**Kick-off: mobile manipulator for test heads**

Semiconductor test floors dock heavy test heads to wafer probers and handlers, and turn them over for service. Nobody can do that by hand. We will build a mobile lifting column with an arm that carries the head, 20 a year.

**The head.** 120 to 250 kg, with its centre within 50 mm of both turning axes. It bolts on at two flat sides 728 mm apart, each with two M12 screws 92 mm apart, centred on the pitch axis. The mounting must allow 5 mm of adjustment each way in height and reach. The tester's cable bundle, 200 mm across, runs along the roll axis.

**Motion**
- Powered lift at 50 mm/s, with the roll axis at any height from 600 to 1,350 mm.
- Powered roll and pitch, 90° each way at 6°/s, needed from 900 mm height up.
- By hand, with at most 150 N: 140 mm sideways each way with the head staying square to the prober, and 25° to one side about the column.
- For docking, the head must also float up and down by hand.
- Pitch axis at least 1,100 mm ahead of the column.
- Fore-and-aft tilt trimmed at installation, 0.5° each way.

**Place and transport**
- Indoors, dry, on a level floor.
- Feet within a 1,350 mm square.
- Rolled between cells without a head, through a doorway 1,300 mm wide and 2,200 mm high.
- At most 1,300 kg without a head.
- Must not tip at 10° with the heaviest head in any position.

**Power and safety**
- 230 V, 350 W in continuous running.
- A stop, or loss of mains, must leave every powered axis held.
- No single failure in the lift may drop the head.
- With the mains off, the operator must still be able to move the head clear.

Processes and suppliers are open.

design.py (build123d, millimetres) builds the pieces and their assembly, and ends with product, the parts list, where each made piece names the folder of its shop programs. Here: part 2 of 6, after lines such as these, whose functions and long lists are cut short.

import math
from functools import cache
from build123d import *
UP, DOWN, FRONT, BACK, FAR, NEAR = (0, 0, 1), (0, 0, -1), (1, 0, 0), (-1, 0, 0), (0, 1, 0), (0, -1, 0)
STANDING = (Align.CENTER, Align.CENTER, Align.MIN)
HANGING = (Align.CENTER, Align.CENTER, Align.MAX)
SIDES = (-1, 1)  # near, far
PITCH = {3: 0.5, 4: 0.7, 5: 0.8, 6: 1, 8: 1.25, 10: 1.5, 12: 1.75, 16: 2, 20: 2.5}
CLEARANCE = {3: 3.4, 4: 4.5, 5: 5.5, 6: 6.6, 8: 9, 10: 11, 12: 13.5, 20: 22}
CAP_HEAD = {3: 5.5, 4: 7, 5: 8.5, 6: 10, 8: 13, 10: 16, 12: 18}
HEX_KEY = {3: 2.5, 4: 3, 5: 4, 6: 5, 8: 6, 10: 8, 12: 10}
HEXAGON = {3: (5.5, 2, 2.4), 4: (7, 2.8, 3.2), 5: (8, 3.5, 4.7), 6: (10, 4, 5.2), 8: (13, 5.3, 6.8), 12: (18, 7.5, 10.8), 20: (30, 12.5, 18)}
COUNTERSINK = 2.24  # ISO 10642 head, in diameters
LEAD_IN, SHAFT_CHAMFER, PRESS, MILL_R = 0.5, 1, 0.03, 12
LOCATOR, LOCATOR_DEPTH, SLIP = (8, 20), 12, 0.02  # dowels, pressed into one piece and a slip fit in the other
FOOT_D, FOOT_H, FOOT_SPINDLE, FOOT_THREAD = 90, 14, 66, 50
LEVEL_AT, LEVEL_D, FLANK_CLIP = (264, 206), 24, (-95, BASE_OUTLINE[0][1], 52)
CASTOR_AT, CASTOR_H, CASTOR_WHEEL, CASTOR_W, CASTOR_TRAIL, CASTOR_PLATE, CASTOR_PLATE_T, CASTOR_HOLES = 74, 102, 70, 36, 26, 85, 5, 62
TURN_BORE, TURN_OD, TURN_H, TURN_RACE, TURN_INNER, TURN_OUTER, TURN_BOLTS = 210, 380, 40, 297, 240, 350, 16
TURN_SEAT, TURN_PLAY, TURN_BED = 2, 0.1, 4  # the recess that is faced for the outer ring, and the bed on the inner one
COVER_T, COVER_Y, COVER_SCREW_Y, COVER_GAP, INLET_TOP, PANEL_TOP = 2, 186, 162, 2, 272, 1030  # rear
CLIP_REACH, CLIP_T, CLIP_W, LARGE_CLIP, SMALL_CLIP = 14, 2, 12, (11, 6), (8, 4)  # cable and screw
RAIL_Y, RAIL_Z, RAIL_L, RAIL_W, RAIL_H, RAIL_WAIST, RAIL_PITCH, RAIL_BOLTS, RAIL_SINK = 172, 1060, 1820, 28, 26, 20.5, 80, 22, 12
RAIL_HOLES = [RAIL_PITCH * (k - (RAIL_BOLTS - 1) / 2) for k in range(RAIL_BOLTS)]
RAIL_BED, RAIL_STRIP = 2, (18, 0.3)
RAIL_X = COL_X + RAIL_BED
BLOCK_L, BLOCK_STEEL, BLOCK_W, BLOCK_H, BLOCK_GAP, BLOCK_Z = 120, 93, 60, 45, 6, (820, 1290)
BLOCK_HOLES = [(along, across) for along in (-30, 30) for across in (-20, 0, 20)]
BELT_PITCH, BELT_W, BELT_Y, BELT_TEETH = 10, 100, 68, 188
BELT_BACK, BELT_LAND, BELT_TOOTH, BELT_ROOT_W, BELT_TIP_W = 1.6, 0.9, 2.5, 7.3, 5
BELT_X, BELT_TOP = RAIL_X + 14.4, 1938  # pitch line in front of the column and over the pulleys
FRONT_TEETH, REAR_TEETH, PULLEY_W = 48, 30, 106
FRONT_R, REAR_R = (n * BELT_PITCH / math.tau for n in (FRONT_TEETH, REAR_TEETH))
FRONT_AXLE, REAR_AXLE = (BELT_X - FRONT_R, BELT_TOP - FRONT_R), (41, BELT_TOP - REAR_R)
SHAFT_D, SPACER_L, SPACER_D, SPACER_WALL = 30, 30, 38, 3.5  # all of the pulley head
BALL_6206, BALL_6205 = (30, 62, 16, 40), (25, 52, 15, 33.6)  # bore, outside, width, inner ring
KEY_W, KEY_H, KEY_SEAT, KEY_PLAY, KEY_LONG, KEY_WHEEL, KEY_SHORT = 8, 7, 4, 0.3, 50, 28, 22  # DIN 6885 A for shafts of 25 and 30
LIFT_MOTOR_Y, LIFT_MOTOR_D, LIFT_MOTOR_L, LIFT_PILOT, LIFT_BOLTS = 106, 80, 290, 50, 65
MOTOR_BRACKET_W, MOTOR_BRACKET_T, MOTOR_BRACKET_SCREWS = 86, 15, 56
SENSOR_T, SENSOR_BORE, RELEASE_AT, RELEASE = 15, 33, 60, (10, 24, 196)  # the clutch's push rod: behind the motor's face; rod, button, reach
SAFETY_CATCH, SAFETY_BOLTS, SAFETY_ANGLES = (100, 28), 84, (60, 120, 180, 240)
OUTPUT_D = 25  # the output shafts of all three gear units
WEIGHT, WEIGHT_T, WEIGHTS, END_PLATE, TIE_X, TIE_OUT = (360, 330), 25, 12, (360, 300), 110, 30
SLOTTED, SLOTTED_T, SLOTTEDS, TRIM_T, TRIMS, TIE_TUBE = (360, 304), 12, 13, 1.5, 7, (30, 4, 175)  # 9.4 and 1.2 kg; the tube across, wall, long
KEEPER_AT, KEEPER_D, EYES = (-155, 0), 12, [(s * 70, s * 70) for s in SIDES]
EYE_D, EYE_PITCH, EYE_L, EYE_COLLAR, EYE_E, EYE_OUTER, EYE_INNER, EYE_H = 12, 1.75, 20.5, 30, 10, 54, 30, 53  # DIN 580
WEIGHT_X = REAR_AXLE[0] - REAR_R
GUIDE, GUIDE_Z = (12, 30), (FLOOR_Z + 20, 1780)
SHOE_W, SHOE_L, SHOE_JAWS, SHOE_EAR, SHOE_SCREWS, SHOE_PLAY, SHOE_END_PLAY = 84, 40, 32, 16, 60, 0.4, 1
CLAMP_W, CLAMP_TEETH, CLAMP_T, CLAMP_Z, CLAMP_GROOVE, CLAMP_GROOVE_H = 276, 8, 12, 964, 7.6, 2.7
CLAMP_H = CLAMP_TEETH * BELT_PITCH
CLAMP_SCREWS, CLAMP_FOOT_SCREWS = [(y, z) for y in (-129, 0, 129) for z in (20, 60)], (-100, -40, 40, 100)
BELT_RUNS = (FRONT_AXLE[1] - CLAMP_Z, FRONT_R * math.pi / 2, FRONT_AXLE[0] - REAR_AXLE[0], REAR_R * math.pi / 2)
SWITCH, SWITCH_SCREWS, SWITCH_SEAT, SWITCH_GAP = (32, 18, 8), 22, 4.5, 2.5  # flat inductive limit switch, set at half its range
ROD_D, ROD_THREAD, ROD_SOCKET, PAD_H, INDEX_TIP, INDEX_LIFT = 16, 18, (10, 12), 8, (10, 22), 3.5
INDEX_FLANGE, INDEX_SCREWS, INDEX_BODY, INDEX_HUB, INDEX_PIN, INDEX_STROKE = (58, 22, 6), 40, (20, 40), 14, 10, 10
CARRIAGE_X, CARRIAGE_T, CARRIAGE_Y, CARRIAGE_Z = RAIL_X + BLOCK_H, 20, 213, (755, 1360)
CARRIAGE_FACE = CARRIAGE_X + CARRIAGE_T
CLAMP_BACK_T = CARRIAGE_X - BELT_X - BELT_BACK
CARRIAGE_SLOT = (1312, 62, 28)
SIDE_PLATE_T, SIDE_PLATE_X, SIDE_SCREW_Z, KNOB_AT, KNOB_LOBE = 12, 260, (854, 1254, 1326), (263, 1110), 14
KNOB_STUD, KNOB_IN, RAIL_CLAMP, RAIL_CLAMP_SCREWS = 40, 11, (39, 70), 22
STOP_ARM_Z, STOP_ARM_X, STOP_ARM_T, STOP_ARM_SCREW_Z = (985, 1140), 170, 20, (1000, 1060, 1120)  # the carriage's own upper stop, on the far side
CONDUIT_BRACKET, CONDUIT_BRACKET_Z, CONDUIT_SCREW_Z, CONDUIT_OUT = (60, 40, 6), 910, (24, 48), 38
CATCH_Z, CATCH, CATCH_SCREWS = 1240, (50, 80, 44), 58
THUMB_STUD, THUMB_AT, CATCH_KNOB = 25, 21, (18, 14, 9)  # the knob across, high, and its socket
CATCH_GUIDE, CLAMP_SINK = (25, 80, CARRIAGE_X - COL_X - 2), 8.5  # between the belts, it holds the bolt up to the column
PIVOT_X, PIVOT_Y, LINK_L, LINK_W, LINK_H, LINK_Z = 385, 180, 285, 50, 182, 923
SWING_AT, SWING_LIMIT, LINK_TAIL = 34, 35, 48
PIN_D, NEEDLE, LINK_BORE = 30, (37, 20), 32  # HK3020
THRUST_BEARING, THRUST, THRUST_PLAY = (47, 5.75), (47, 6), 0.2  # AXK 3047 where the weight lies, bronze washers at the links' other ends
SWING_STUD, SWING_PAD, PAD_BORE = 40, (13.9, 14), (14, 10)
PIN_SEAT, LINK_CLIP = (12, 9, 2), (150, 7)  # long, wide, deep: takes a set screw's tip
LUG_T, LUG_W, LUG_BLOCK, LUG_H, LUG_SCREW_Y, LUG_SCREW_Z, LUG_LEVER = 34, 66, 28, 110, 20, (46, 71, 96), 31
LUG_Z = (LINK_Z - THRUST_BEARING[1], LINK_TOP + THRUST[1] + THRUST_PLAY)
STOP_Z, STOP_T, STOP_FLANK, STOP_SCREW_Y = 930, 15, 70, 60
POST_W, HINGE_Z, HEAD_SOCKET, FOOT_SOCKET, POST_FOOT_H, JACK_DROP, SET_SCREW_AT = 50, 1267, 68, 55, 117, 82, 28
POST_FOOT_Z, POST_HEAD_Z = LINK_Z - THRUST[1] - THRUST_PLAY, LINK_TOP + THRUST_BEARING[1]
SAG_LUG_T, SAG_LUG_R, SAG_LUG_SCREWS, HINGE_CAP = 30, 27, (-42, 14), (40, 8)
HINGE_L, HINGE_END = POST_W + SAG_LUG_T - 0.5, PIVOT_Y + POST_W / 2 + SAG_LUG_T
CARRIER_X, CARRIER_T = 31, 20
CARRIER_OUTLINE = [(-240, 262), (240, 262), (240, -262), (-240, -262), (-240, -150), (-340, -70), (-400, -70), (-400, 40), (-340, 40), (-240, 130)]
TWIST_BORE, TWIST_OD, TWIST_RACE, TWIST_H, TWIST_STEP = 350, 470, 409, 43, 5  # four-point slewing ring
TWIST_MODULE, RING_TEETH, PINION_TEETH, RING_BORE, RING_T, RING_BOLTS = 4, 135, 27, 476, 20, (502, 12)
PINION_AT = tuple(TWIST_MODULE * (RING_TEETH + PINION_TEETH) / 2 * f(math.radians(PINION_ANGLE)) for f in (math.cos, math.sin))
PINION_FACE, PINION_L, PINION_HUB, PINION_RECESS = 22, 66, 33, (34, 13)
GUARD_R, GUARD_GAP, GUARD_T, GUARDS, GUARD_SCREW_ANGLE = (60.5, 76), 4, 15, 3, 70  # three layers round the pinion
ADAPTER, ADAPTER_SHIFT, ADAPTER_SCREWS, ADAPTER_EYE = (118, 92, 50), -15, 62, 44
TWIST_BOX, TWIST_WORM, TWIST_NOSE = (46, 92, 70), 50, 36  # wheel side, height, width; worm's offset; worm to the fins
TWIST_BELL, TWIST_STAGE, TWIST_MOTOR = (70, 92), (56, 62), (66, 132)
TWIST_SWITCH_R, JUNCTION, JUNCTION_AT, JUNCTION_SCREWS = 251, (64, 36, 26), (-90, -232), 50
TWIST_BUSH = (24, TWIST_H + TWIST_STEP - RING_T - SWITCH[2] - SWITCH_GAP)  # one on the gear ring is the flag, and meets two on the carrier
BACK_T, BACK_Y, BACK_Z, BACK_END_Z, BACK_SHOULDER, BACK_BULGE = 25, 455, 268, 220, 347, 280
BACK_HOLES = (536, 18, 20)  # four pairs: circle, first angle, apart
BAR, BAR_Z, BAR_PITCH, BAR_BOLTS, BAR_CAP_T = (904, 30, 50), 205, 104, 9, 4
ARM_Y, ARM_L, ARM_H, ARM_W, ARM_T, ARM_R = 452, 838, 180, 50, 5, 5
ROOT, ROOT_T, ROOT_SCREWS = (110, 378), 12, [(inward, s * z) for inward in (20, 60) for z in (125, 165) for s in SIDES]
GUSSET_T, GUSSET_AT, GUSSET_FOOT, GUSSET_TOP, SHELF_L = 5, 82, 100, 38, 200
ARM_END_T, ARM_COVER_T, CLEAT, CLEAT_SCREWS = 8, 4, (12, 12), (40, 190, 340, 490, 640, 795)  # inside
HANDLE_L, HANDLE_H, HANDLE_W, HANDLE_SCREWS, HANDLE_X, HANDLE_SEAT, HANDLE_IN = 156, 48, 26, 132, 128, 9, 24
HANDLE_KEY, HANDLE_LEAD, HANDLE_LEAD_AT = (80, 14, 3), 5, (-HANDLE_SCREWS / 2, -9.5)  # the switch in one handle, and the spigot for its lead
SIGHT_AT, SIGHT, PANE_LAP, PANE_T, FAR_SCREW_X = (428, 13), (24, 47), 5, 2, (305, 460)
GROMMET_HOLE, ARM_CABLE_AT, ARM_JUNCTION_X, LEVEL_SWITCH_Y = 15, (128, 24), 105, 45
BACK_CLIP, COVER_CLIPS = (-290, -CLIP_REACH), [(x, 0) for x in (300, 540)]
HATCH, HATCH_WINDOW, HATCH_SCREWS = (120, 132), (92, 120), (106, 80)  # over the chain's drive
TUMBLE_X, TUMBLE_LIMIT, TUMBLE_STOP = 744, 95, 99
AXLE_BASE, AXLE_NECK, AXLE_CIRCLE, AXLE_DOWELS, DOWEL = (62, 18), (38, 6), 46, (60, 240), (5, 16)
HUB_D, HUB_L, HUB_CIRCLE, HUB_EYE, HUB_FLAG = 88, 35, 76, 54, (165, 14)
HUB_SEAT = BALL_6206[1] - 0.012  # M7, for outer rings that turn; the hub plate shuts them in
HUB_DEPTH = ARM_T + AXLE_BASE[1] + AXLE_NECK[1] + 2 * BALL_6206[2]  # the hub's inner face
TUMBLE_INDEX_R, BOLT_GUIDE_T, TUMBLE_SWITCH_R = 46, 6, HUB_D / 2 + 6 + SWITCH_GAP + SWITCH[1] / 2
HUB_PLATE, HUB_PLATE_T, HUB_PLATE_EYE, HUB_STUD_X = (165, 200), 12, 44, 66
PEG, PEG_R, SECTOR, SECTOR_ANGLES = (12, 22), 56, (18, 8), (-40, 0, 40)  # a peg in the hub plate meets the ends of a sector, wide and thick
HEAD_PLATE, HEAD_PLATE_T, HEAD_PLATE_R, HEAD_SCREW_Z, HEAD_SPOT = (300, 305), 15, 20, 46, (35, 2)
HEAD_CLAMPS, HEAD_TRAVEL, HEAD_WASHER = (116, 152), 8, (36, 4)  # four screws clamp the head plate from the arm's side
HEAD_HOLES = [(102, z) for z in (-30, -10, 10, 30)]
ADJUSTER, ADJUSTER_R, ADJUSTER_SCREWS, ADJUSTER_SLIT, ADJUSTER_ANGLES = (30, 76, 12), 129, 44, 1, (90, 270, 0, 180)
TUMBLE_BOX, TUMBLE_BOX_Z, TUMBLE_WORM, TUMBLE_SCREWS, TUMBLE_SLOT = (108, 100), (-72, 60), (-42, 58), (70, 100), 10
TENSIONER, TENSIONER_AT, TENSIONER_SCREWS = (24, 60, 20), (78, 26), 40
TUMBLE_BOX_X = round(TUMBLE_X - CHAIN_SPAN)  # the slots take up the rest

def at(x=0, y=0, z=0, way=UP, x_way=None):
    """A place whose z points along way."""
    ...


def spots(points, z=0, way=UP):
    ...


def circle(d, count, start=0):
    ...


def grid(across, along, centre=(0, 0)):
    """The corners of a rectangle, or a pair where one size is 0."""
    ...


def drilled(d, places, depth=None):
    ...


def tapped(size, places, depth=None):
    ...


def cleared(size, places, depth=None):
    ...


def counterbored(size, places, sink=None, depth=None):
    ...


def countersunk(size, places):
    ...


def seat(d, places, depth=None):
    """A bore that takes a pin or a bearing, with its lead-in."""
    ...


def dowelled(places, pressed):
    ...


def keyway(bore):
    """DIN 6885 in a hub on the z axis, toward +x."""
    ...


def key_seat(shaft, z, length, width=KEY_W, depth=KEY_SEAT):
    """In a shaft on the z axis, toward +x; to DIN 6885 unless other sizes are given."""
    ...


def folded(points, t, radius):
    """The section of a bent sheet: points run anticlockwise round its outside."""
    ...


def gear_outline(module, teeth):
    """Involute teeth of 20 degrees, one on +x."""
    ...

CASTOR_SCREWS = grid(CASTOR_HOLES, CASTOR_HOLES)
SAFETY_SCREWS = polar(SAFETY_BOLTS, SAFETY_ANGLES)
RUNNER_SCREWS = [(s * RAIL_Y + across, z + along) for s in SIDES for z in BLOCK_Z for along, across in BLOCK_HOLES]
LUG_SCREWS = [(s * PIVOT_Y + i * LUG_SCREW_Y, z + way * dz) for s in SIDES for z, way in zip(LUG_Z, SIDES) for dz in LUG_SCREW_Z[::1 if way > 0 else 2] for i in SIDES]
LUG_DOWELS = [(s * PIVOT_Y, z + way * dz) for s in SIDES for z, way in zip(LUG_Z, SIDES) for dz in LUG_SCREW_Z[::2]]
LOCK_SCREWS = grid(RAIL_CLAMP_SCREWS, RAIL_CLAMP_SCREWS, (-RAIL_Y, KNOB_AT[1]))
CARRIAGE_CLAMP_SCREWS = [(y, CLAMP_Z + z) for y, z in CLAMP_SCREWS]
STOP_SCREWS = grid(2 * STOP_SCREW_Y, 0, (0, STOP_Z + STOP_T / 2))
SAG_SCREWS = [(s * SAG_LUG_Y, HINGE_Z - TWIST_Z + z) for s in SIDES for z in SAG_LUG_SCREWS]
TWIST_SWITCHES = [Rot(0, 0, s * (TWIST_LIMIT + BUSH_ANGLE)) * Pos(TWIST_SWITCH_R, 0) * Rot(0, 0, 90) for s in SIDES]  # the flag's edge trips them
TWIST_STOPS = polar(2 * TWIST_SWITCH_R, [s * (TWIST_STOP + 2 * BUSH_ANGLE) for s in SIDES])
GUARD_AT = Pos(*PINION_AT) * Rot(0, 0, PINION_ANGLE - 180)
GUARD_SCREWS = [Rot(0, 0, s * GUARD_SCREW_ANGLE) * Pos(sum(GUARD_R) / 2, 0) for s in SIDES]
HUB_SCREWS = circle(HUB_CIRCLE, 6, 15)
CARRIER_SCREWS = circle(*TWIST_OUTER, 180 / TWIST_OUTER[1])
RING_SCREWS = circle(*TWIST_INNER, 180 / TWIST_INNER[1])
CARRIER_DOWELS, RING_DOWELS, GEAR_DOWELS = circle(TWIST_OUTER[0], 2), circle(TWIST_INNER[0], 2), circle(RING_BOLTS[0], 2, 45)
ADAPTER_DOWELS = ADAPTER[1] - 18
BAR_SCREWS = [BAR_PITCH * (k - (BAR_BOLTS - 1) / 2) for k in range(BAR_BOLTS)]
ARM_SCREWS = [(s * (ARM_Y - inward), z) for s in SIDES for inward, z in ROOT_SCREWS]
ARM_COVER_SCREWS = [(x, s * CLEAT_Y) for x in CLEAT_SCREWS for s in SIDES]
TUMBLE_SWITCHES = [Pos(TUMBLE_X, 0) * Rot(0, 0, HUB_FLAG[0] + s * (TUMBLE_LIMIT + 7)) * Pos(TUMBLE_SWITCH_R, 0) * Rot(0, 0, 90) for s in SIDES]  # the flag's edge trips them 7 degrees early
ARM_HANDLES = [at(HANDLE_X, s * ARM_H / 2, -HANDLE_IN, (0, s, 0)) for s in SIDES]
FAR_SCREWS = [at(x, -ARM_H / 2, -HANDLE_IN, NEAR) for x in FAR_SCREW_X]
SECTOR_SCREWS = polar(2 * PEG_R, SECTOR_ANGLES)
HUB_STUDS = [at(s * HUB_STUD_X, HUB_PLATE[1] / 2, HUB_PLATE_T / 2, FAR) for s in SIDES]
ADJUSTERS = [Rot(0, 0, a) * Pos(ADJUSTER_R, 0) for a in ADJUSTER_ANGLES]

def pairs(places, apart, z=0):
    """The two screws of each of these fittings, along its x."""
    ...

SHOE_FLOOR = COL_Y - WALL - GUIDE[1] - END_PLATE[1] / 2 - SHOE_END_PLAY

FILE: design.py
def make_guide_shoe():
    with BuildPart() as shoe:
        Box(SHOE_W, WEIGHT_T, SHOE_EAR, align=STANDING)
        Box(SHOE_JAWS, WEIGHT_T, SHOE_L, align=STANDING)
        with Locations((0, 0, SHOE_FLOOR)):
            Box(GUIDE[0] + 2 * SHOE_PLAY, WEIGHT_T, SHOE_L, align=STANDING, mode=Mode.SUBTRACT)
        cleared(6, spots(grid(SHOE_SCREWS, 0), SHOE_EAR))
    return shoe.part


def make_belt_clamp():
    with BuildPart() as clamp:
        Box(CLAMP_W, CLAMP_H, CLAMP_T, align=(Align.CENTER, Align.MIN, Align.MAX))
        with Locations((0, CLAMP_H / 2)), GridLocations(0, BELT_PITCH, 1, CLAMP_TEETH):
            Box(CLAMP_W, CLAMP_GROOVE, CLAMP_GROOVE_H, align=HANGING, mode=Mode.SUBTRACT)
        tapped(8, spots(CLAMP_SCREWS))
    return clamp.part


def make_clamp_back():
    with BuildPart() as back:
        Box(CLAMP_W, CLAMP_H, CLAMP_BACK_T, align=(Align.CENTER, Align.MIN, Align.MIN))
        cleared(8, spots(CLAMP_SCREWS, CLAMP_BACK_T))
        tapped(10, [at(x, 0, CLAMP_BACK_T / 2, NEAR) for x in CLAMP_FOOT_SCREWS], 28)
    return back.part


# ---------------------------------------------------------------- carriage and swing


def make_carriage_plate():
    """x across the column, y up from the floor, z = 0 on its face."""
    with BuildPart() as plate:
        with BuildSketch():
            with Locations((0, CARRIAGE_Z[0])):
                RectangleRounded(2 * CARRIAGE_Y, CARRIAGE_Z[1] - CARRIAGE_Z[0], 6, align=(Align.CENTER, Align.MIN))
            with Locations((0, CARRIAGE_SLOT[0])):
                RectangleRounded(CARRIAGE_SLOT[2], CARRIAGE_SLOT[1], 9, mode=Mode.SUBTRACT)
        extrude(amount=-CARRIAGE_T)
        counterbored(8, spots(RUNNER_SCREWS))
        counterbored(8, spots(CARRIAGE_CLAMP_SCREWS), CLAMP_SINK)
        tapped(10, spots(LUG_SCREWS))
        dowelled(spots(LUG_DOWELS), pressed=True)
        counterbored(6, spots(LOCK_SCREWS))
        tapped(8, [at(CARRIAGE_Y, z, -CARRIAGE_T / 2, FRONT) for z in STOP_ARM_SCREW_Z], 18)
        cleared(8, spots(STOP_SCREWS))
        cleared(10, spots([(0, CATCH_Z)]))
        cleared(8, spots(grid(0, CATCH_SCREWS, (0, CATCH_Z))))
        tapped(6, [at(-CARRIAGE_Y, z, -CARRIAGE_T / 2, BACK) for z in SIDE_SCREW_Z], 10)
        tapped(6, [at(CARRIAGE_Y, CONDUIT_BRACKET_Z + z, -CARRIAGE_T / 2, FRONT) for z in CONDUIT_SCREW_Z], 13)
    return plate.part


def make_side_plate():
    with BuildPart() as plate:
        with BuildSketch():
            with Locations((SIDE_PLATE_X, CARRIAGE_Z[0])):
                RectangleRounded(CARRIAGE_FACE - SIDE_PLATE_X, CARRIAGE_Z[1] - CARRIAGE_Z[0], 4, align=(Align.MIN, Align.MIN))
            with Locations(KNOB_AT):
                Circle(KNOB_LOBE)
        extrude(amount=-SIDE_PLATE_T)
        countersunk(6, spots([(CARRIAGE_X + CARRIAGE_T / 2, z) for z in SIDE_SCREW_Z]))
        cleared(10, spots([KNOB_AT]))
    return plate.part


STOP_ARM_SCREWS = [(CARRIAGE_X + CARRIAGE_T / 2, z) for z in STOP_ARM_SCREW_Z]


def make_stop_arm():
    """Reaches back along the far wall from the carriage's edge."""
    bottom, top = STOP_ARM_Z
    with BuildPart() as arm:
        with BuildSketch() as outline:
            Polygon((CARRIAGE_FACE, bottom), (CARRIAGE_FACE, top), (STOP_ARM_X, top), (STOP_ARM_X, top - 30), (CARRIAGE_X - 10, bottom), align=None)
            fillet(outline.vertices(), 4)
        extrude(amount=-STOP_ARM_T)
        cleared(8, spots(STOP_ARM_SCREWS))
    return arm.part


def make_catch_block():
    with BuildPart() as block:
        with BuildSketch():
            RectangleRounded(*CATCH[:2], 10)
        extrude(amount=CATCH[2])
        counterbored(8, spots(grid(0, CATCH_SCREWS), CATCH[2]))
        cleared(10, [at(z=CATCH[2])])
        tapped(5, spots(grid(INDEX_SCREWS, 0), CATCH[2]), 13)
        tapped(6, [at(-CATCH[0] / 2, 0, THUMB_AT, BACK)], CATCH[0] / 2 - INDEX_PIN / 2 + 1)
    return block.part


def make_catch_guide():
    with BuildPart() as guide:
        Box(*CATCH_GUIDE, align=HANGING)
        drilled(INDEX_PIN + 0.2, [at()])
        tapped(8, spots(grid(0, CATCH_SCREWS)), 18)
    return guide.part


def make_conduit_bracket():  # an angle on the carriage's far edge
    leg, long, t = CONDUIT_BRACKET
    with BuildPart() as bracket:
        Box(long, leg, t, align=(Align.CENTER, Align.MIN, Align.MIN))
        Box(long, t, leg, align=(Align.CENTER, Align.MIN, Align.MIN))
        tapped(20, [at(0, CONDUIT_OUT, t)], t)
        cleared(6, [at(0, t, z, FAR) for z in CONDUIT_SCREW_Z], t)
    return bracket.part


def make_swing_bracket():
    """The pin's axis is z; the lug's face toward the link is z = 0."""
    back = CARRIAGE_FACE - PIVOT_X
    with BuildPart() as bracket:
        with BuildSketch():
            Circle(LUG_W / 2)
            Rectangle(-back, LUG_W, align=(Align.MAX, Align.CENTER))
        extrude(amount=LUG_T)
        with Locations((back, 0)):
            Box(LUG_BLOCK, LUG_W, LUG_H, align=(Align.MIN, Align.CENTER, Align.MIN))
        seat(PIN_D, [at(way=DOWN)], LUG_T)
        tapped(10, [at(-LUG_LEVER, 0, 0, DOWN)], LUG_T)
        drilled(PAD_BORE[0], [at(-LUG_LEVER, 0, 0, DOWN)], PAD_BORE[1])
        dowelled([at(back, 0, z, BACK) for z in LUG_SCREW_Z[::2]], pressed=False)
        tapped(8, [at(LUG_W / 2, 0, LUG_T / 2, FRONT)], LUG_W / 2 - PIN_D / 2 + 1)
        counterbored(10, [at(back + LUG_BLOCK, s * LUG_SCREW_Y, z, FRONT) for s in SIDES for z in LUG_SCREW_Z], depth=LUG_BLOCK)
    return bracket.part


def make_swing_link():
    ends = [(0, 0), (LINK_L, 0)]
    with BuildPart() as link:
        with BuildSketch() as outline:
            with Locations((LINK_L / 2, 0)):
                SlotCenterToCenter(LINK_L, LINK_W)
            Rectangle(LINK_TAIL, LINK_W, align=(Align.MAX, Align.CENTER))  # meets the swing stop, and the pads grip it
            fillet(outline.vertices().group_by(Axis.X)[0], 3)
        extrude(amount=LINK_H)
        drilled(LINK_BORE, spots(ends))
        seat(NEEDLE[0] - PRESS, spots(ends, LINK_H) + spots(ends, 0, DOWN), NEEDLE[1] + THRUST_PLAY)
        tapped(LARGE_CLIP[1], spots([LINK_CLIP], 0, DOWN), 10)
    return link.part


INNER_PIN_L = LUG_Z[1] - LUG_Z[0] + 2 * LUG_T - THRUST_PLAY
OUTER_PIN_L = POST_HEAD_Z + HEAD_SOCKET - POST_FOOT_Z + FOOT_SOCKET - THRUST_PLAY
INNER_SEATS = (LUG_T / 2, LUG_Z[1] - LUG_Z[0] + 1.5 * LUG_T)
OUTER_SEATS = (FOOT_SOCKET - THRUST_PLAY - SET_SCREW_AT, OUTER_PIN_L - HEAD_SOCKET + SET_SCREW_AT)
HINGE_SEATS = (POST_W / 2,)


def pin(length, seats):
    with BuildPart() as shaft:
        Cylinder(PIN_D / 2, length, align=STANDING)
        chamfer(shaft.edges().filter_by(GeomType.CIRCLE), SHAFT_CHAMFER)
        for z in seats:
            key_seat(PIN_D, z, *PIN_SEAT)
    return shaft.part


def make_inner_pin():
    return pin(INNER_PIN_L, INNER_SEATS)


def make_outer_pin():
    return pin(OUTER_PIN_L, OUTER_SEATS)


def make_thrust_washer():
    with BuildPart() as washer:
        Cylinder(THRUST[0] / 2, THRUST[1], align=STANDING)
        Hole(PIN_D / 2 + 0.25)
    return washer.part


def make_swing_stop():
    """The near link meets one slanted edge with its tail and the other with its flank."""
    turn = math.radians(SWING_LIMIT)
    on_flank = lambda s, a: (PIVOT_X - CARRIAGE_FACE + s * math.cos(a) - LINK_W / 2 * math.sin(a), s * math.sin(a) + LINK_W / 2 * math.cos(a) - PIVOT_Y)
    heel = on_flank(-LINK_TAIL - 6, -turn)
    half = [(0, heel[1]), heel, on_flank(LINK_W / 2 * math.tan(turn), turn), on_flank(STOP_FLANK, turn)]
    with BuildPart() as stop:
        with BuildSketch():
            Polygon(*half, *[(x, -y) for x, y in half[::-1]], align=None)
            with Locations((70, 0)):
                SlotOverall(170, 50, rotation=90, mode=Mode.SUBTRACT)
        extrude(amount=STOP_T)
        tapped(8, pairs([at(z=STOP_T / 2, way=BACK)], 2 * STOP_SCREW_Y), 18)
    return stop.part


def make_post_head():
    rise = HINGE_Z - POST_HEAD_Z
    with BuildPart() as head:
        with BuildSketch(Plane.XZ):
            Rectangle(POST_W, rise, align=(Align.CENTER, Align.MIN))
            with Locations((0, rise)):
                Circle(POST_W / 2)
        extrude(amount=POST_W / 2, both=True)
        seat(PIN_D, [at(0, -POST_W / 2, rise, NEAR)])
        seat(PIN_D, [at(way=DOWN)], HEAD_SOCKET)
        tapped(8, [at(-POST_W / 2, 0, z, BACK) for z in (SET_SCREW_AT, rise)], POST_W / 2 - PIN_D / 2 + 1)
    return head.part


def make_post_foot():
    with BuildPart() as foot:
        Box(POST_W, POST_W, POST_FOOT_H, align=HANGING)
        seat(PIN_D, [at()], FOOT_SOCKET)
        tapped(8, [at(-POST_W / 2, 0, -SET_SCREW_AT, BACK)], POST_W / 2 - PIN_D / 2 + 1)
        tapped(12, [at(-POST_W / 2, 0, -JACK_DROP, BACK)])
        tapped(10, [at(z=-POST_FOOT_H, way=DOWN)], POST_FOOT_H - JACK_DROP)
    return foot.part


def make_hinge_pin():
    with BuildPart() as shaft:
        add(pin(HINGE_L, HINGE_SEATS))
        tapped(10, [at(z=HINGE_L)], 50)
    return shaft.part


def make_hinge_cap():
    with BuildPart() as cap:
        Cylinder(HINGE_CAP[0] / 2, HINGE_CAP[1], align=STANDING)
        countersunk(10, [at(z=HINGE_CAP[1])])
    return cap.part


def make_sag_lug():
    heel = SAG_LUG_SCREWS[0] - 12
    with BuildPart() as lug:
        with BuildSketch() as outline:
            Circle(SAG_LUG_R)
            Polygon((0, SAG_LUG_R), (0, heel), (CARRIER_X, heel), (CARRIER_X, SAG_LUG_R), align=None)
            fillet(outline.vertices().sort_by_distance((0, -SAG_LUG_R))[0], MILL_R)
        extrude(amount=SAG_LUG_T / 2, both=True)
        seat(PIN_D + 0.05, [at(z=SAG_LUG_T / 2)])
        tapped(10, [at(CARRIER_X, y, 0, FRONT) for y in SAG_LUG_SCREWS], 16)
    return lug.part


# ---------------------------------------------------------------- twist


def make_carrier():
    """x across the fork, y up, z = 0 on the face that carries the ring."""
    with BuildPart() as carrier:
        with BuildSketch() as outline:
            Polygon(*CARRIER_OUTLINE[::-1], align=None)
            fillet(outline.vertices(), 12)
            Circle(TWIST_BORE / 2, mode=Mode.SUBTRACT)
        extrude(amount=-CARRIER_T)
        drilled(ADAPTER_EYE, spots([PINION_AT]))
        counterbored(10, spots(CARRIER_SCREWS, -CARRIER_T, DOWN))
        counterbored(10, spots(SAG_SCREWS))
        counterbored(8, spots(grid(ADAPTER_SCREWS, ADAPTER_SCREWS, PINION_AT)))
        dowelled(spots(CARRIER_DOWELS) + spots(grid(0, ADAPTER_DOWELS, PINION_AT), -CARRIER_T, DOWN), pressed=True)
        tapped(8, spots(TWIST_STOPS))
        tapped(3, pairs(TWIST_SWITCHES, SWITCH_SCREWS), 10)
        tapped(5, [GUARD_AT * place for place in GUARD_SCREWS], 10)
        tapped(4, spots(grid(JUNCTION_SCREWS, 0, JUNCTION_AT), -CARRIER_T, DOWN), 12)
    return carrier.part


def make_drive_adapter():
    with BuildPart() as adapter:
        with BuildSketch():
            with Locations((ADAPTER_SHIFT, 0)):
                RectangleRounded(*ADAPTER[:2], 6)
        extrude(amount=-ADAPTER[2])
        seat(BALL_6205[1], [at()], BALL_6205[2])
        drilled(ADAPTER_EYE, [at()])  # takes the worm box's pilot
        cleared(8, spots(grid(ADAPTER_SCREWS, ADAPTER_SCREWS)))
        dowelled(spots(grid(0, ADAPTER_DOWELS)), pressed=False)
        tapped(6, [at(ADAPTER_SHIFT - ADAPTER[0] / 2, s * ADAPTER_DOWELS / 2, 20 - ADAPTER[2], BACK) for s in SIDES], 10)
    return adapter.part


def make_twist_pinion():
    with BuildPart() as pinion:
        extrude(gear_outline(TWIST_MODULE, PINION_TEETH), amount=-PINION_FACE)
        Cylinder(PINION_HUB / 2, PINION_L, align=HANGING)
        Cylinder(ADAPTER_EYE / 2 - 2, PINION_L - 2, align=HANGING)
        drilled(PINION_RECESS[0], [at()], PINION_RECESS[1])
        seat(OUTPUT_D, [at(z=-PINION_L, way=DOWN)])
        keyway(OUTPUT_D)
    return pinion.part


def make_pinion_guard():
    """A horseshoe round the pinion; the twist axis lies toward +x."""
    with BuildPart() as guard:
        with BuildSketch() as outline:
            Circle(GUARD_R[1])
            Circle(GUARD_R[0], mode=Mode.SUBTRACT)
            with Locations((math.hypot(*PINION_AT), 0)):
                Circle(TWIST_MODULE * (RING_TEETH + 2) / 2 + GUARD_GAP, mode=Mode.SUBTRACT)
            fillet([v for v in outline.vertices() if v.X > 0], 2)
        extrude(amount=-GUARD_T)
        countersunk(5, GUARD_SCREWS)
    return guard.part


def make_gear_ring():
    with BuildPart() as ring:
        extrude(gear_outline(TWIST_MODULE, RING_TEETH), amount=RING_T)
        Hole(RING_BORE / 2)
        cleared(8, spots(circle(*RING_BOLTS), RING_T))
        drilled(LOCATOR[0] + SLIP, spots(GEAR_DOWELS, RING_T))
    return ring.part


def make_twist_stop():
    with BuildPart() as bush:
        Cylinder(TWIST_BUSH[0] / 2, TWIST_BUSH[1], align=STANDING)
        counterbored(8, [at(z=TWIST_BUSH[1])])
    return bush.part


# ---------------------------------------------------------------- fork


def make_back_plate():
    quarter = [(BACK_Y, BACK_END_Z), (BACK_SHOULDER, BACK_Z)]
    half = quarter + [(-y, z) for y, z in quarter[::-1]]
    with BuildPart() as plate:
        with BuildSketch() as outline:
            Polygon(*half, *[(-y, -z) for y, z in half], align=None)
            Circle(BACK_BULGE)
            fillet(outline.vertices(), 15)
            Circle(TWIST_BORE / 2, mode=Mode.SUBTRACT)
        extrude(amount=-BACK_T)
        tapped(8, spots(RING_SCREWS))
        tapped(12, spots([(y, s * BAR_Z) for y in BAR_SCREWS for s in SIDES]))
        cleared(10, spots(ARM_SCREWS))
        tapped(SMALL_CLIP[1], spots([BACK_CLIP]), 9)
        tapped(8, spots(circle(*RING_BOLTS), -BACK_T, DOWN), 19)
        dowelled(spots(RING_DOWELS + GEAR_DOWELS, -BACK_T, DOWN), pressed=True)
        with PolarLocations(BACK_HOLES[0] / 2, 4, BACK_HOLES[1]):
            tapped(4, spots(grid(0, BACK_HOLES[2])), 8)
    return plate.part


def make_guide_beam():
    with BuildPart() as beam:
        Box(*BAR, align=STANDING)
        counterbored(12, spots([(x, 0) for x in BAR_SCREWS], BAR[2]))
        tapped(4, [at(s * BAR[0] / 2, 0, BAR[2] / 2, (s, 0, 0)) for s in SIDES], 10)
    return beam.part


def make_beam_cap():
    with BuildPart() as cap:
        with BuildSketch():
            RectangleRounded(BAR[1] - 2, BAR[2] - 4, 2)
        extrude(amount=BAR_CAP_T)
        countersunk(4, [at(z=BAR_CAP_T)])
    return cap.part


ARM_SECTION = [(ARM_H / 2, -ARM_W), (ARM_H / 2, 0), (-ARM_H / 2, 0), (-ARM_H / 2, -ARM_W)]


def arm(driven):
    """x along the arm, y up, z = 0 on its outer face."""
    with BuildPart() as channel:
        extrude(Plane.YZ.offset(ROOT_T) * folded(ARM_SECTION, ARM_T, ARM_R), amount=ARM_L - ROOT_T, dir=FRONT)
        cleared(6, pairs(ARM_HANDLES, HANDLE_SCREWS), ARM_T)
        with Locations((TUMBLE_X, 0)):
            countersunk(6, spots(circle(AXLE_CIRCLE, 6, 90)))
            drilled(DOWEL[0], [Rot(0, 0, a) * Pos(AXLE_CIRCLE / 2, 0) for a in AXLE_DOWELS])
        if driven:
            with BuildSketch():
                with Locations((TUMBLE_BOX_X, 0)):
                    SlotCenterToCenter(TUMBLE_SLOT, 40)
                with Locations(*grid(*TUMBLE_SCREWS, (TUMBLE_BOX_X, 0))):
                    SlotCenterToCenter(TUMBLE_SLOT, CLEARANCE[8])
                with Locations(SIGHT_AT):
                    RectangleRounded(*SIGHT, 2)
            extrude(amount=-ARM_T, mode=Mode.SUBTRACT)
            tapped(5, spots(grid(0, TENSIONER_SCREWS, (TUMBLE_BOX_X + TENSIONER_AT[0], TENSIONER_AT[1]))), ARM_T)
            cleared(10, [at(TUMBLE_X, TUMBLE_INDEX_R)], ARM_T)
            cleared(5, spots(grid(INDEX_SCREWS, 0, (TUMBLE_X, TUMBLE_INDEX_R))), ARM_T)
            drilled(GROMMET_HOLE, [at(ARM_CABLE_AT[0], -ARM_H / 2, -ARM_CABLE_AT[1], NEAR)], ARM_T)
            drilled(HANDLE_LEAD + 0.5, [ARM_HANDLES[1] * Pos(*HANDLE_LEAD_AT)], ARM_T)
        else:
            tapped(4, FAR_SCREWS, ARM_T)
    return channel.part


def make_near_arm():
    return arm(True)


def make_far_arm():
    return arm(False)


def make_pane():  # the chain's slack is seen through it
    with BuildPart() as pane:
        with BuildSketch():
            RectangleRounded(SIGHT[0] + 2 * PANE_LAP, SIGHT[1] + 2 * PANE_LAP, 4)
        extrude(amount=-PANE_T)
    return pane.part


def make_arm_root():
    """x inward from the arm's outer face."""
    with BuildPart() as root:
        with BuildSketch():
            RectangleRounded(*ROOT, 6, align=(Align.MIN, Align.CENTER))
        extrude(amount=ROOT_T)
        tapped(10, spots(ROOT_SCREWS, ROOT_T))
    return root.part


def make_gusset():
    rise = (ROOT[1] - ARM_H) / 2
    with BuildPart() as gusset:
        with BuildSketch():
            Polygon((0, 0), (GUSSET_FOOT, 0), (GUSSET_TOP, rise), (0, rise), align=None)
        extrude(amount=GUSSET_T / 2, both=True)
    return gusset.part


def make_shelf():  # the flat gusset inboard of the arm
    wide = ROOT[0] - ARM_W
    with BuildPart() as shelf:
        with BuildSketch():
            Polygon((0, 0), (SHELF_L, 0), (SHELF_L, 6), (GUSSET_FOOT, wide), (0, wide), align=None)
        extrude(amount=GUSSET_T / 2, both=True)
    return shelf.part


def make_arm_end():
    with BuildPart() as end:
        with BuildSketch() as outline:
            with Locations((0, -ARM_T)):
                Rectangle(ARM_H - 2 * ARM_T, ARM_W - ARM_T, align=(Align.CENTER, Align.MAX))
            fillet(outline.vertices().group_by(Axis.Y)[-1], ARM_R)
        extrude(amount=-ARM_END_T)
        tapped(6, spots(grid(HANDLE_SCREWS, 0, (0, -HANDLE_IN))))
    return end.part


INSIDE_X = (ROOT_T + 6, ARM_L - ARM_END_T - 6)


def make_cleat():
    with BuildPart() as cleat:
        with Locations((INSIDE_X[0], 0)):
            Box(INSIDE_X[1] - INSIDE_X[0], *CLEAT, align=(Align.MIN, Align.CENTER, Align.MIN))
        tapped(5, spots([(x, 0) for x in CLEAT_SCREWS], 0, DOWN))
    return cleat.part

def arm_cover(driven):
    with BuildPart() as cover:
        with BuildSketch():
            with Locations((INSIDE_X[0] - 4, 0)):
                RectangleRounded(INSIDE_X[1] - INSIDE_X[0] + 8, ARM_H - 2 * ARM_T - 1, 4, align=(Align.MIN, Align.CENTER))
            if driven:
                with Locations((TUMBLE_BOX_X, 0)):
                    RectangleRounded(*HATCH_WINDOW, 8, mode=Mode.SUBTRACT)
        extrude(amount=ARM_COVER_T)
        drilled(HUB_D + 2, [at(TUMBLE_X)])
        countersunk(5, spots(ARM_COVER_SCREWS, 0, DOWN))
        if driven:
            drilled(GROMMET_HOLE + 3, [at(ARM_JUNCTION_X)])  # under the junction box
            tapped(3, pairs(TUMBLE_SWITCHES + [Pos(ARM_JUNCTION_X, LEVEL_SWITCH_Y)], SWITCH_SCREWS, ARM_COVER_T))
            tapped(4, spots(grid(JUNCTION_SCREWS, 0, (ARM_JUNCTION_X, 0)) + COVER_CLIPS + grid(*HATCH_SCREWS, (TUMBLE_BOX_X, 0)), ARM_COVER_T))
            with Locations((TUMBLE_X, 0)):
                countersunk(5, spots(SECTOR_SCREWS, ARM_COVER_T))
    return cover.part


def make_near_cover():
    return arm_cover(True)


def make_far_cover():
    return arm_cover(False)


def make_hatch():
    with BuildPart() as hatch:
        with BuildSketch():
            RectangleRounded(*HATCH, 8)
        extrude(amount=-COVER_T)
        cleared(4, spots(grid(*HATCH_SCREWS)))
    return hatch.part


def make_tumble_stop():
    """Round the tumble axis, on the side away from the peg."""
    with BuildPart() as stop:
        with BuildSketch():
            Circle(PEG_R + SECTOR[0] / 2)
            Circle(PEG_R - SECTOR[0] / 2, mode=Mode.SUBTRACT)
            for side in SIDES:
                with Locations(Rot(0, 0, side * (270 - TUMBLE_STOP)) * Pos(-PEG[0] / 2, 0)):
                    Rectangle(2 * PEG_R, 4 * PEG_R, align=(Align.MIN, Align.CENTER), mode=Mode.SUBTRACT)
        extrude(amount=-SECTOR[1])
        tapped(5, spots(SECTOR_SCREWS))
    return stop.part


def make_tensioner():
    with BuildPart() as block:
        Box(*TENSIONER, align=STANDING)
        cleared(5, spots(grid(0, TENSIONER_SCREWS), TENSIONER[2]))
        tapped(8, [at(TENSIONER[0] / 2, 0, TENSIONER[2] / 2, FRONT)])
    return block.part


def make_bolt_guide():  # inside the arm, it holds the index bolt up to the sprocket
    with BuildPart() as guide:
        with BuildSketch():
            SlotOverall(*INDEX_FLANGE[:2])
        extrude(amount=-BOLT_GUIDE_T)
        drilled(INDEX_PIN + 0.2, [at()])
        tapped(5, spots(grid(INDEX_SCREWS, 0)))
    return guide.part


AXLE_L = HUB_DEPTH - ARM_T - 0.5


def make_axle():
    """Hangs from z = 0, the face on the arm's wall."""
    with BuildPart() as axle:
        Cylinder(AXLE_BASE[0] / 2, AXLE_BASE[1], align=HANGING)
        Cylinder(AXLE_NECK[0] / 2, AXLE_BASE[1] + AXLE_NECK[1], align=HANGING)
        Cylinder(BALL_6206[0] / 2, AXLE_L, align=HANGING)
        chamfer(axle.edges().sort_by(Axis.Z)[0], SHAFT_CHAMFER)
        tapped(12, [at(z=-AXLE_L, way=DOWN)], 25)
        tapped(6, spots(circle(AXLE_CIRCLE, 6, 90)), 12.5)
        drilled(DOWEL[0] - PRESS, [Rot(0, 0, a) * Pos(AXLE_CIRCLE / 2, 0) for a in AXLE_DOWELS], 12)
    return axle.part


def make_hub():
    """Stands on z = 0, the face that takes the hub plate."""
    with BuildPart() as hub:
        Cylinder(HUB_D / 2, HUB_L, align=STANDING)
        seat(HUB_SEAT, [at(way=DOWN)], 2 * BALL_6206[2])
        Hole(HUB_EYE / 2)
        drilled(6 - PITCH[6], spots(HUB_SCREWS))
        tapped(6, spots(HUB_SCREWS, 0, DOWN) + spots(HUB_SCREWS, HUB_L), 15)
        tapped(6, [Rot(0, 0, HUB_FLAG[0]) * at(HUB_D / 2, 0, HUB_L - HUB_FLAG[1], FRONT)], 8)
    return hub.part


def make_hub_plate():
    with BuildPart() as plate:
        with BuildSketch():
            RectangleRounded(*HUB_PLATE, 6)
            Circle(HUB_PLATE_EYE / 2, mode=Mode.SUBTRACT)
        extrude(amount=HUB_PLATE_T)
        countersunk(6, spots(HUB_SCREWS, 0, DOWN))
        drilled(6 + 2 * HEAD_TRAVEL, spots(grid(*HEAD_CLAMPS), HUB_PLATE_T))
        drilled(PEG[0] - PRESS, [at(-PEG_R, 0, HUB_PLATE_T)])
        tapped(4, HUB_STUDS, 10)
    return plate.part


def make_head_washer():
    return ring(CLEARANCE[6], *HEAD_WASHER)


ADJUSTER_HOLES = pairs([place * Rot(0, 0, 90) for place in ADJUSTERS], ADJUSTER_SCREWS)


def make_head_plate():
    """Stands on z = 0, the face that the test head is screwed to."""
    with BuildPart() as plate:
        with BuildSketch():
            RectangleRounded(*HEAD_PLATE, HEAD_PLATE_R)
        extrude(amount=HEAD_PLATE_T)
        tapped(12, spots(grid(0, 2 * HEAD_SCREW_Z)))
        drilled(HEAD_SPOT[0], [at(0, -HEAD_SCREW_Z, 0, DOWN)], HEAD_SPOT[1])
        tapped(6, spots(grid(*HEAD_CLAMPS), HEAD_PLATE_T), 10.5)
        tapped(6, ADJUSTER_HOLES)
        tapped(8, spots(HEAD_HOLES))
    return plate.part


def make_adjuster():
    """Slit on one side, so that the screw or lever there pinches the jack and locks it."""
    with BuildPart() as block:
        Box(*ADJUSTER, align=STANDING)
        cleared(6, spots(grid(0, ADJUSTER_SCREWS), ADJUSTER[2]))
        tapped(6, [at(ADJUSTER[0] / 2, 0, ADJUSTER[2] / 2, FRONT)])
        with Locations((0, 0, ADJUSTER[2] / 2)):
            Box(*ADJUSTER[:2], ADJUSTER_SLIT, align=(Align.CENTER, Align.MIN, Align.CENTER), mode=Mode.SUBTRACT)
    return block.part


# ---------------------------------------------------------------- bought parts


@cache
def standard(kind, size, length=0):
    """ISO screws bear on z = 0 and point to -z; nuts and washers stand on z = 0."""
    with BuildPart() as part:
        if kind in ("ISO4032", "ISO4035", "ISO4017"):
            flats, head, nut = HEXAGON[size]
            with BuildSketch():
                RegularPolygon(flats / 2, 6, major_radius=False)
            extrude(amount={"ISO4032": nut, "ISO4035": size / 2, "ISO4017": head}[kind])
        elif kind == "ISO4762":
            Cylinder(CAP_HEAD[size] / 2, size, align=STANDING)
        elif kind == "ISO7380":
            Cone(0.875 * size, 0.5 * size, 0.55 * size, align=STANDING)
        elif kind == "ISO10642":
            Cone(size / 2, COUNTERSINK * size / 2, (COUNTERSINK - 1) * size / 2, align=HANGING)
        elif kind in WASHERS:
            bore, outside, thick = WASHERS[kind][size]
            Cylinder(outside / 2, thick, align=STANDING)
            Hole(bore / 2)
        if kind in ("ISO4032", "ISO4035"):
            Hole(size / 2)
        if length:
            Cylinder(size / 2, length, align=STANDING if kind == "ISO2338" else HANGING)
        if kind in SOCKETS:
            top, flats, deep = SOCKETS[kind]
            with BuildSketch(Plane.XY.offset(top * size)):
                RegularPolygon(flats * HEX_KEY[size] / 2, 6, major_radius=False)
            extrude(amount=-deep * size, mode=Mode.SUBTRACT)
    return part.part


WASHERS = {"ISO7089": {8: (8.4, 16, 1.6), 20: (21, 37, 3)}, "DIN6798": {5: (5.3, 10, 0.6)}, "ISO7093": {6: (6.4, 18, 1.6), 10: (10.5, 30, 2.5), 12: (13, 37, 3)}}
SOCKETS = {"ISO4762": (1, 1, 0.55), "ISO7380": (0.55, 0.75, 0.35), "ISO10642": (0, 0.75, 0.4), "ISO4026": (0, 0.62, 0.5)}  # top, key, depth


def turned(points):
    """A body of revolution about z from its half section (r, z)."""
    with BuildPart() as body:
        with BuildSketch(Plane.XZ):
            Polygon(*points, align=None)
        revolve(axis=Axis.Z)
    return body.part


def ring(bore, outside, width):
    with BuildPart() as part:
        Cylinder(outside / 2, width, align=STANDING)
        Hole(bore / 2)
    return part.part


def race(inner, bore, outside, parting, z0, z1, middle):
    edge, r, v = (bore / 2, parting / 2 - 0.1, 2) if inner else (outside / 2, parting / 2 + 0.1, 2)
    return turned([(edge, z0), (r, z0), (r, middle - v), (r - v, middle), (r, middle + v), (r, z1), (edge, z1)])


@cache
def make_bearing_ring(sizes, inner):
    bore, outside, width, parting = sizes
    return race(inner, bore, outside, parting, 0, width, width / 2)


def make_turn_ring(inner):
    with BuildPart() as part:
        add(race(inner, TURN_BORE, TURN_OD, TURN_RACE, 0, TURN_H, TURN_H / 2))
        if inner:
            tapped(12, spots(circle(TURN_INNER, TURN_BOLTS), TURN_H))
        else:
            counterbored(12, spots(circle(TURN_OUTER, TURN_BOLTS), TURN_H))
    return part.part


def make_turn_bed():  # cast on the inner ring's ground face, as the welded column is too high for the mill
    with BuildPart() as bed:
        add(ring(TURN_BORE, TURN_RACE - 20, TURN_BED))
        cleared(12, spots(circle(TURN_INNER, TURN_BOLTS), TURN_BED))
    return bed.part


def make_twist_ring(inner):
    step = TWIST_STEP * inner
    with BuildPart() as part:
        add(race(inner, TWIST_BORE, TWIST_OD, TWIST_RACE, step, TWIST_H + step, (TWIST_H + TWIST_STEP) / 2))
        if inner:
            counterbored(8, spots(RING_SCREWS, step, DOWN))
            dowelled(spots(RING_DOWELS, TWIST_H + step), pressed=False)
        else:
            tapped(10, spots(CARRIER_SCREWS), 24)
            dowelled(spots(CARRIER_DOWELS, 0, DOWN), pressed=False)
    return part.part


def make_foot():
    with BuildPart() as foot:
        add(turned([(0, 0), (FOOT_D / 2, 0), (FOOT_D / 2, 5), (FOOT_D / 2 - 9, FOOT_H - 2), (16, FOOT_H), (0, FOOT_H)]))
        Cylinder(10, FOOT_SPINDLE, align=STANDING)
        with BuildSketch(Plane.XY.offset(FOOT_SPINDLE)):
            RegularPolygon(5, 6, major_radius=False)
        extrude(amount=-8, mode=Mode.SUBTRACT)
    return foot.part


def make_level():
    with BuildPart() as level:
        Cylinder(LEVEL_D / 2, 16, align=STANDING)
        fillet(level.edges().sort_by(Axis.Z)[-1], 5)
        Cylinder(3, 12, align=HANGING)
    return level.part


CASTOR_AXLE = (-CASTOR_TRAIL, 0, CASTOR_WHEEL / 2 - CASTOR_H)


def make_castor_plate():
    with BuildPart() as plate:
        with BuildSketch():
            RectangleRounded(CASTOR_PLATE, CASTOR_PLATE, 8)
        extrude(amount=-CASTOR_PLATE_T)
        add(turned([(0, 0), (30, 0), (30, -13), (8, -13), (8, -23.2), (13, -23.2), (13, -26), (0, -26)]))
        cleared(6, spots(CASTOR_SCREWS))
    return plate.part


def make_castor_fork():
    with BuildPart() as fork:
        with BuildSketch(Plane.XZ):
            with Locations((CASTOR_AXLE[0], CASTOR_AXLE[2])):
                Circle(14)
            with Locations((0, -26)):
                Rectangle(46, 14)
            make_hull()
        extrude(amount=CASTOR_W / 2 + 5, both=True)
        with Locations((0, 0, -23)):
            Box(200, CASTOR_W + 2, 200, align=HANGING, mode=Mode.SUBTRACT)
        add(turned([(8.1, -13.05), (31, -13.05), (33, -17), (31, -23), (8.1, -23)]))
        Cylinder(8.1, 60, mode=Mode.SUBTRACT)
        with Locations(at(*CASTOR_AXLE, NEAR)):
            Cylinder(6, CASTOR_W + 10)
            for side in SIDES:
                with Locations((0, 0, side * (CASTOR_W / 2 + 7.5))):
                    Cylinder(9, 5)
    return fork.part


def make_castor_wheel():
    with BuildPart() as wheel:
        with Locations(at(*CASTOR_AXLE, NEAR)):
            Cylinder(CASTOR_WHEEL / 2, CASTOR_W)
        fillet(wheel.edges().filter_by(GeomType.CIRCLE), 4)
        with Locations(at(*CASTOR_AXLE, NEAR)):
            Cylinder(12, CASTOR_W + 1.6)
            Hole(6.05)
    return wheel.part


def rail_section(play=0):
    w, n, h = RAIL_W / 2 + play, RAIL_WAIST / 2 + play, RAIL_H
    half = [(w, -play), (w, 0.45 * h), (n, 0.58 * h), (n, 0.68 * h), (w, 0.8 * h), (w, 0.95 * h + play), (w - 0.05 * h, h + play)]
    with BuildSketch(Plane.YZ) as section:
        Polygon(*half, *[(-y, z) for y, z in half[::-1]], align=None)
    return section.sketch


def make_rail():
    with BuildPart() as rail:
        extrude(rail_section(), amount=RAIL_L / 2, both=True)
        counterbored(8, spots([(x, 0) for x in RAIL_HOLES], RAIL_H), RAIL_SINK)
        with Locations((0, 0, RAIL_H)):
            Box(RAIL_L, *RAIL_STRIP, align=HANGING, mode=Mode.SUBTRACT)
    return rail.part


def make_rail_strip():
    with BuildPart() as strip:
        Box(RAIL_L, *RAIL_STRIP, align=HANGING)
    return strip.part


def make_rail_bed():  # both beds are cast at once against one ground jig, as the welded column is too long for the mill
    with BuildPart() as bed:
        Box(RAIL_L, RAIL_W, RAIL_BED, align=HANGING)
        cleared(8, spots([(x, 0) for x in RAIL_HOLES]))
    return bed.part


RAIL_CLAMP_SPINDLE = at(0, RAIL_CLAMP[1] / 2, KNOB_AT[0] - RAIL_X, FAR)


def make_rail_clamp():
    """Its spindle draws two floating jaws onto the rail's flanks."""
    with BuildPart() as clamp:
        with Locations((0, 0, BLOCK_GAP)):
            Box(*RAIL_CLAMP, BLOCK_H - BLOCK_GAP, align=STANDING)
        extrude(rail_section(0.05), amount=RAIL_CLAMP[0], both=True, mode=Mode.SUBTRACT)
        tapped(6, spots(grid(RAIL_CLAMP_SCREWS, RAIL_CLAMP_SCREWS), BLOCK_H), 9)
        tapped(10, [RAIL_CLAMP_SPINDLE], KNOB_IN + 3)
    return clamp.part


def make_runner_block():
    with BuildPart() as block:
        with Locations((0, 0, BLOCK_GAP)):
            Box(BLOCK_STEEL, BLOCK_W, BLOCK_H - BLOCK_GAP, align=STANDING)
            Box(BLOCK_L, BLOCK_W - 2, BLOCK_H - BLOCK_GAP - 2, align=STANDING)  # end caps with wipers
        with Locations(at(BLOCK_L / 2, 0, 36, FRONT)):  # grease nipple
            Cylinder(5, 22, align=STANDING)
        extrude(rail_section(0.05), amount=BLOCK_L, both=True, mode=Mode.SUBTRACT)
        tapped(8, spots(BLOCK_HOLES, BLOCK_H), 11)
    return block.part


def belt_point(s, h):
    """x and z of the point s along the belt from the carriage's clamp, h outside the pitch line."""
    rise, front, top, rear = BELT_RUNS
    if s < rise:
        return BELT_X + h, CLAMP_Z + s
    if s < rise + front:
        centre, r, a = FRONT_AXLE, FRONT_R, (s - rise) / FRONT_R
    elif s < rise + front + top:
        return FRONT_AXLE[0] - (s - rise - front), BELT_TOP + h
    elif s < sum(BELT_RUNS):
        centre, r, a = REAR_AXLE, REAR_R, math.pi / 2 + (s - rise - front - top) / REAR_R
    else:
        return WEIGHT_X - h, REAR_AXLE[1] - (s - sum(BELT_RUNS))
    return centre[0] + (r + h) * math.cos(a), centre[1] + (r + h) * math.sin(a)


def make_belt():
    length = BELT_TEETH * BELT_PITCH
    tooth = [(-BELT_ROOT_W / 2, 0), (-BELT_TIP_W / 2, BELT_TOOTH), (BELT_TIP_W / 2, BELT_TOOTH), (BELT_ROOT_W / 2, 0)]
    teeth = [belt_point((k + 0.5) * BELT_PITCH + u, -BELT_LAND - deep) for k in range(BELT_TEETH) for u, deep in tooth]
    marks = [sum(BELT_RUNS[:k]) for k in range(5)] + [length]
    back = lambda s: belt_point(s, BELT_BACK)
    with BuildPart() as belt:
        with BuildSketch(Plane.XZ):
            with BuildLine():
                for k, (a, b) in enumerate(zip(marks, marks[1:])):
                    if k % 2:
                        ThreePointArc(back(a), back((a + b) / 2), back(b))
                    else:
                        Line(back(a), back(b))
                Polyline(back(0), belt_point(0, -BELT_LAND), *teeth, belt_point(length, -BELT_LAND), back(length))
            make_face()
            for axle, r in ((FRONT_AXLE, FRONT_R), (REAR_AXLE, REAR_R)):  # the teeth in mesh
                with Locations(axle):
                    Circle(r - BELT_LAND + 0.02, mode=Mode.SUBTRACT)
        extrude(amount=BELT_W / 2, both=True)
    return belt.part


def make_pulley(teeth, flanged):
    r = teeth * BELT_PITCH / math.tau - BELT_LAND - 0.03
    with BuildPart() as pulley:
        with BuildSketch():
            Circle(r)
            with PolarLocations(r, teeth):
                Polygon((1, -4.2), (1, 4.2), (-2.7, 2.6), (-2.7, -2.6), align=None, mode=Mode.SUBTRACT)
        extrude(amount=PULLEY_W / 2, both=True)
        if flanged:
            with Locations((0, 0, PULLEY_W / 2 - 1), (0, 0, 1 - PULLEY_W / 2)):
                Cylinder(r + 6, 2)
        Hole(SHAFT_D / 2)
        keyway(SHAFT_D)
    return pulley.part


def make_key(length):
    """In its seat in a shaft whose axis is z; x = 0 is the seat's floor."""
    with BuildPart() as key:
        with BuildSketch(Plane.YZ):
            SlotOverall(length, KEY_W, rotation=90)
        extrude(amount=KEY_H)
    return key.part


def output_shaft(shoulder, end, key):
    """The keyed end of a gear unit's shaft, from z = 0 at the unit's face."""
    Cylinder(OUTPUT_D / 2 + 3, shoulder, align=STANDING)
    Cylinder(OUTPUT_D / 2, end, align=STANDING)
    tapped(10, [at(z=end)], 20)
    key_seat(OUTPUT_D, key, KEY_SHORT)


def make_lift_motor():
    with BuildPart() as motor:
        add(turned([(0, -LIFT_MOTOR_L), (32, -LIFT_MOTOR_L), (32, -250), (37, -250), (37, -130), (LIFT_MOTOR_D / 2, -130), (LIFT_MOTOR_D / 2, 0),
                    (LIFT_PILOT / 2 - 0.02, 0), (LIFT_PILOT / 2 - 0.02, 5), (15.55, 5), (15.55, -20), (20, -20), (20, -30.1), (0, -30.1)]))
        tapped(6, spots(circle(LIFT_BOLTS, 4)), 14)
        drilled(RELEASE[0], [at(LIFT_MOTOR_D / 2, 0, -RELEASE_AT, FRONT)], 6)
    return motor.part


def make_lift_output():
    with BuildPart() as shaft:
        add(Pos(0, 0, -SENSOR_T) * turned([(0, -30), (19.9, -30), (19.9, -20.1), (15.5, -20.1), (15.5, SENSOR_T), (0, SENSOR_T)]))
        output_shaft(MOTOR_BRACKET_T, MOTOR_BRACKET_T + SPACER_L - 0.5, MOTOR_BRACKET_T + SPACER_L / 2)
    return shaft.part


def make_clutch_release():
    """From the motor's flank out through the rear cover; the clutch is open while it is held in."""
    rod, button, reach = RELEASE
    start = LIFT_MOTOR_D / 2 - 6
    return turned([(0, start), (rod / 2, start), (rod / 2, reach - 16), (button / 2, reach - 16), (button / 2, reach), (0, reach)])


def make_torque_sensor():
    """Between the lift motor and its bracket, it weighs what the counterweight leaves unbalanced."""
    bore, pilot, outside = SENSOR_BORE / 2, LIFT_PILOT / 2, LIFT_MOTOR_D / 2
    with BuildPart() as sensor:
        add(turned([(bore, 5), (pilot - 0.02, 5), (pilot - 0.02, 0), (outside, 0), (outside, -SENSOR_T), (pilot, -SENSOR_T), (pilot, 5.1 - SENSOR_T), (bore, 5.1 - SENSOR_T)]))
        tapped(6, spots(circle(LIFT_BOLTS, 4, 45)), SENSOR_T)
        counterbored(6, spots(circle(LIFT_BOLTS, 4)))
    return sensor.part


def make_safety_catch():
    """On the far cheek, it stops the front pulleys, and so both belts, if they run away."""
    outside, long = SAFETY_CATCH[0] / 2, SAFETY_CATCH[1]
    with BuildPart() as housing:
        add(turned([(21, 0), (outside, 0), (outside, long), (19.1, long), (19.1, 24.1), (30.1, 24.1), (30.1, 3.9), (21, 3.9)]))
        tapped(8, spots(SAFETY_SCREWS, 0, DOWN), 18)
    return housing.part


def make_safety_hub():
    bore, neck = SHAFT_D / 2, SPACER_D / 2
    with BuildPart() as hub:
        add(turned([(bore, 0), (neck, 0), (neck, 4), (30, 4), (30, 24), (neck, 24), (neck, SPACER_L), (bore, SPACER_L)]))
        keyway(SHAFT_D)
    return hub.part


def make_eye_bolt():
    wire = (EYE_OUTER - EYE_INNER) / 2
    middle = EYE_H - EYE_OUTER / 2
    with BuildPart() as bolt:
        Cylinder(EYE_D / 2, EYE_L, align=(Align.CENTER, Align.CENTER, Align.MAX))
        chamfer(bolt.faces().sort_by(Axis.Z)[0].edges(), EYE_PITCH * 0.6)
        # the collar rises as a cone into the ring
        Cylinder(EYE_COLLAR / 2, 0.45 * EYE_E, align=(Align.CENTER, Align.CENTER, Align.MIN))
        with Locations((0, 0, 0.45 * EYE_E)):
            Cone(0.49 * EYE_COLLAR, 0.28 * wire, 0.55 * EYE_E, align=(Align.CENTER, Align.CENTER, Align.MIN))
        with Locations(Location((0, 0, middle), (90, 0, 0))):
            Torus(EYE_OUTER / 2 - wire / 2, wire / 2)
    return bolt.part


def make_keeper_pin():
    r, length = KEEPER_D / 2, WEIGHT_T + TIE_TUBE[2] - 5
    return turned([(0, 4), (r + 4, 4), (r + 4, 0), (r, 0), (r, 2 - length), (r - 2, -length), (0, -length)])


def make_pad_stud():
    """Pressed into the lock rod; its foot turns in the pad."""
    r = ROD_SOCKET[0] / 2
    return turned([(0, ROD_SOCKET[1]), (r, ROD_SOCKET[1]), (r, 0), (3, 0), (3, -2), (4.5, -2), (4.5, -4), (0, -4)])


def make_brake_pad():
    return turned([(0, -4), (4.55, -4), (4.55, -1.9), (3.05, -1.9), (3.05, -0.5), (ROD_D / 2, -0.5), (ROD_D / 2, -PAD_H), (0, -PAD_H)])


def make_swing_pad():
    with BuildPart() as pad:
        Cylinder(SWING_PAD[0] / 2, SWING_PAD[1], align=STANDING)
    return pad.part


def worm_wheel(middle, d, grow=0):
    return turned([(0, 0), (15.5 + grow, 0), (15.5 + grow, middle + 11 + grow), (d / 2 + grow, middle + 11 + grow), (d / 2 + grow, middle - 11 - grow), (0, middle - 11 - grow)])


def worm(start, end, grow=0):
    """A worm along z, its threads about z = 0, with its shaft."""
    return turned([(0, start - grow), (7 + grow, start - grow), (7 + grow, -25 - grow), (11 + grow, -25 - grow), (11 + grow, 25 + grow), (7 + grow, 25 + grow), (7 + grow, end + grow), (0, end + grow)])


TWIST_WORM_AXIS = at(-TWIST_WORM, 0, -TWIST_BOX[2] / 2, FAR)
TWIST_WHEEL_UP = 60
TWIST_STACK = [-TWIST_BOX[1] / 2 - sum((TWIST_BELL[1], TWIST_STAGE[1], TWIST_MOTOR[1])[:k]) for k in range(4)]
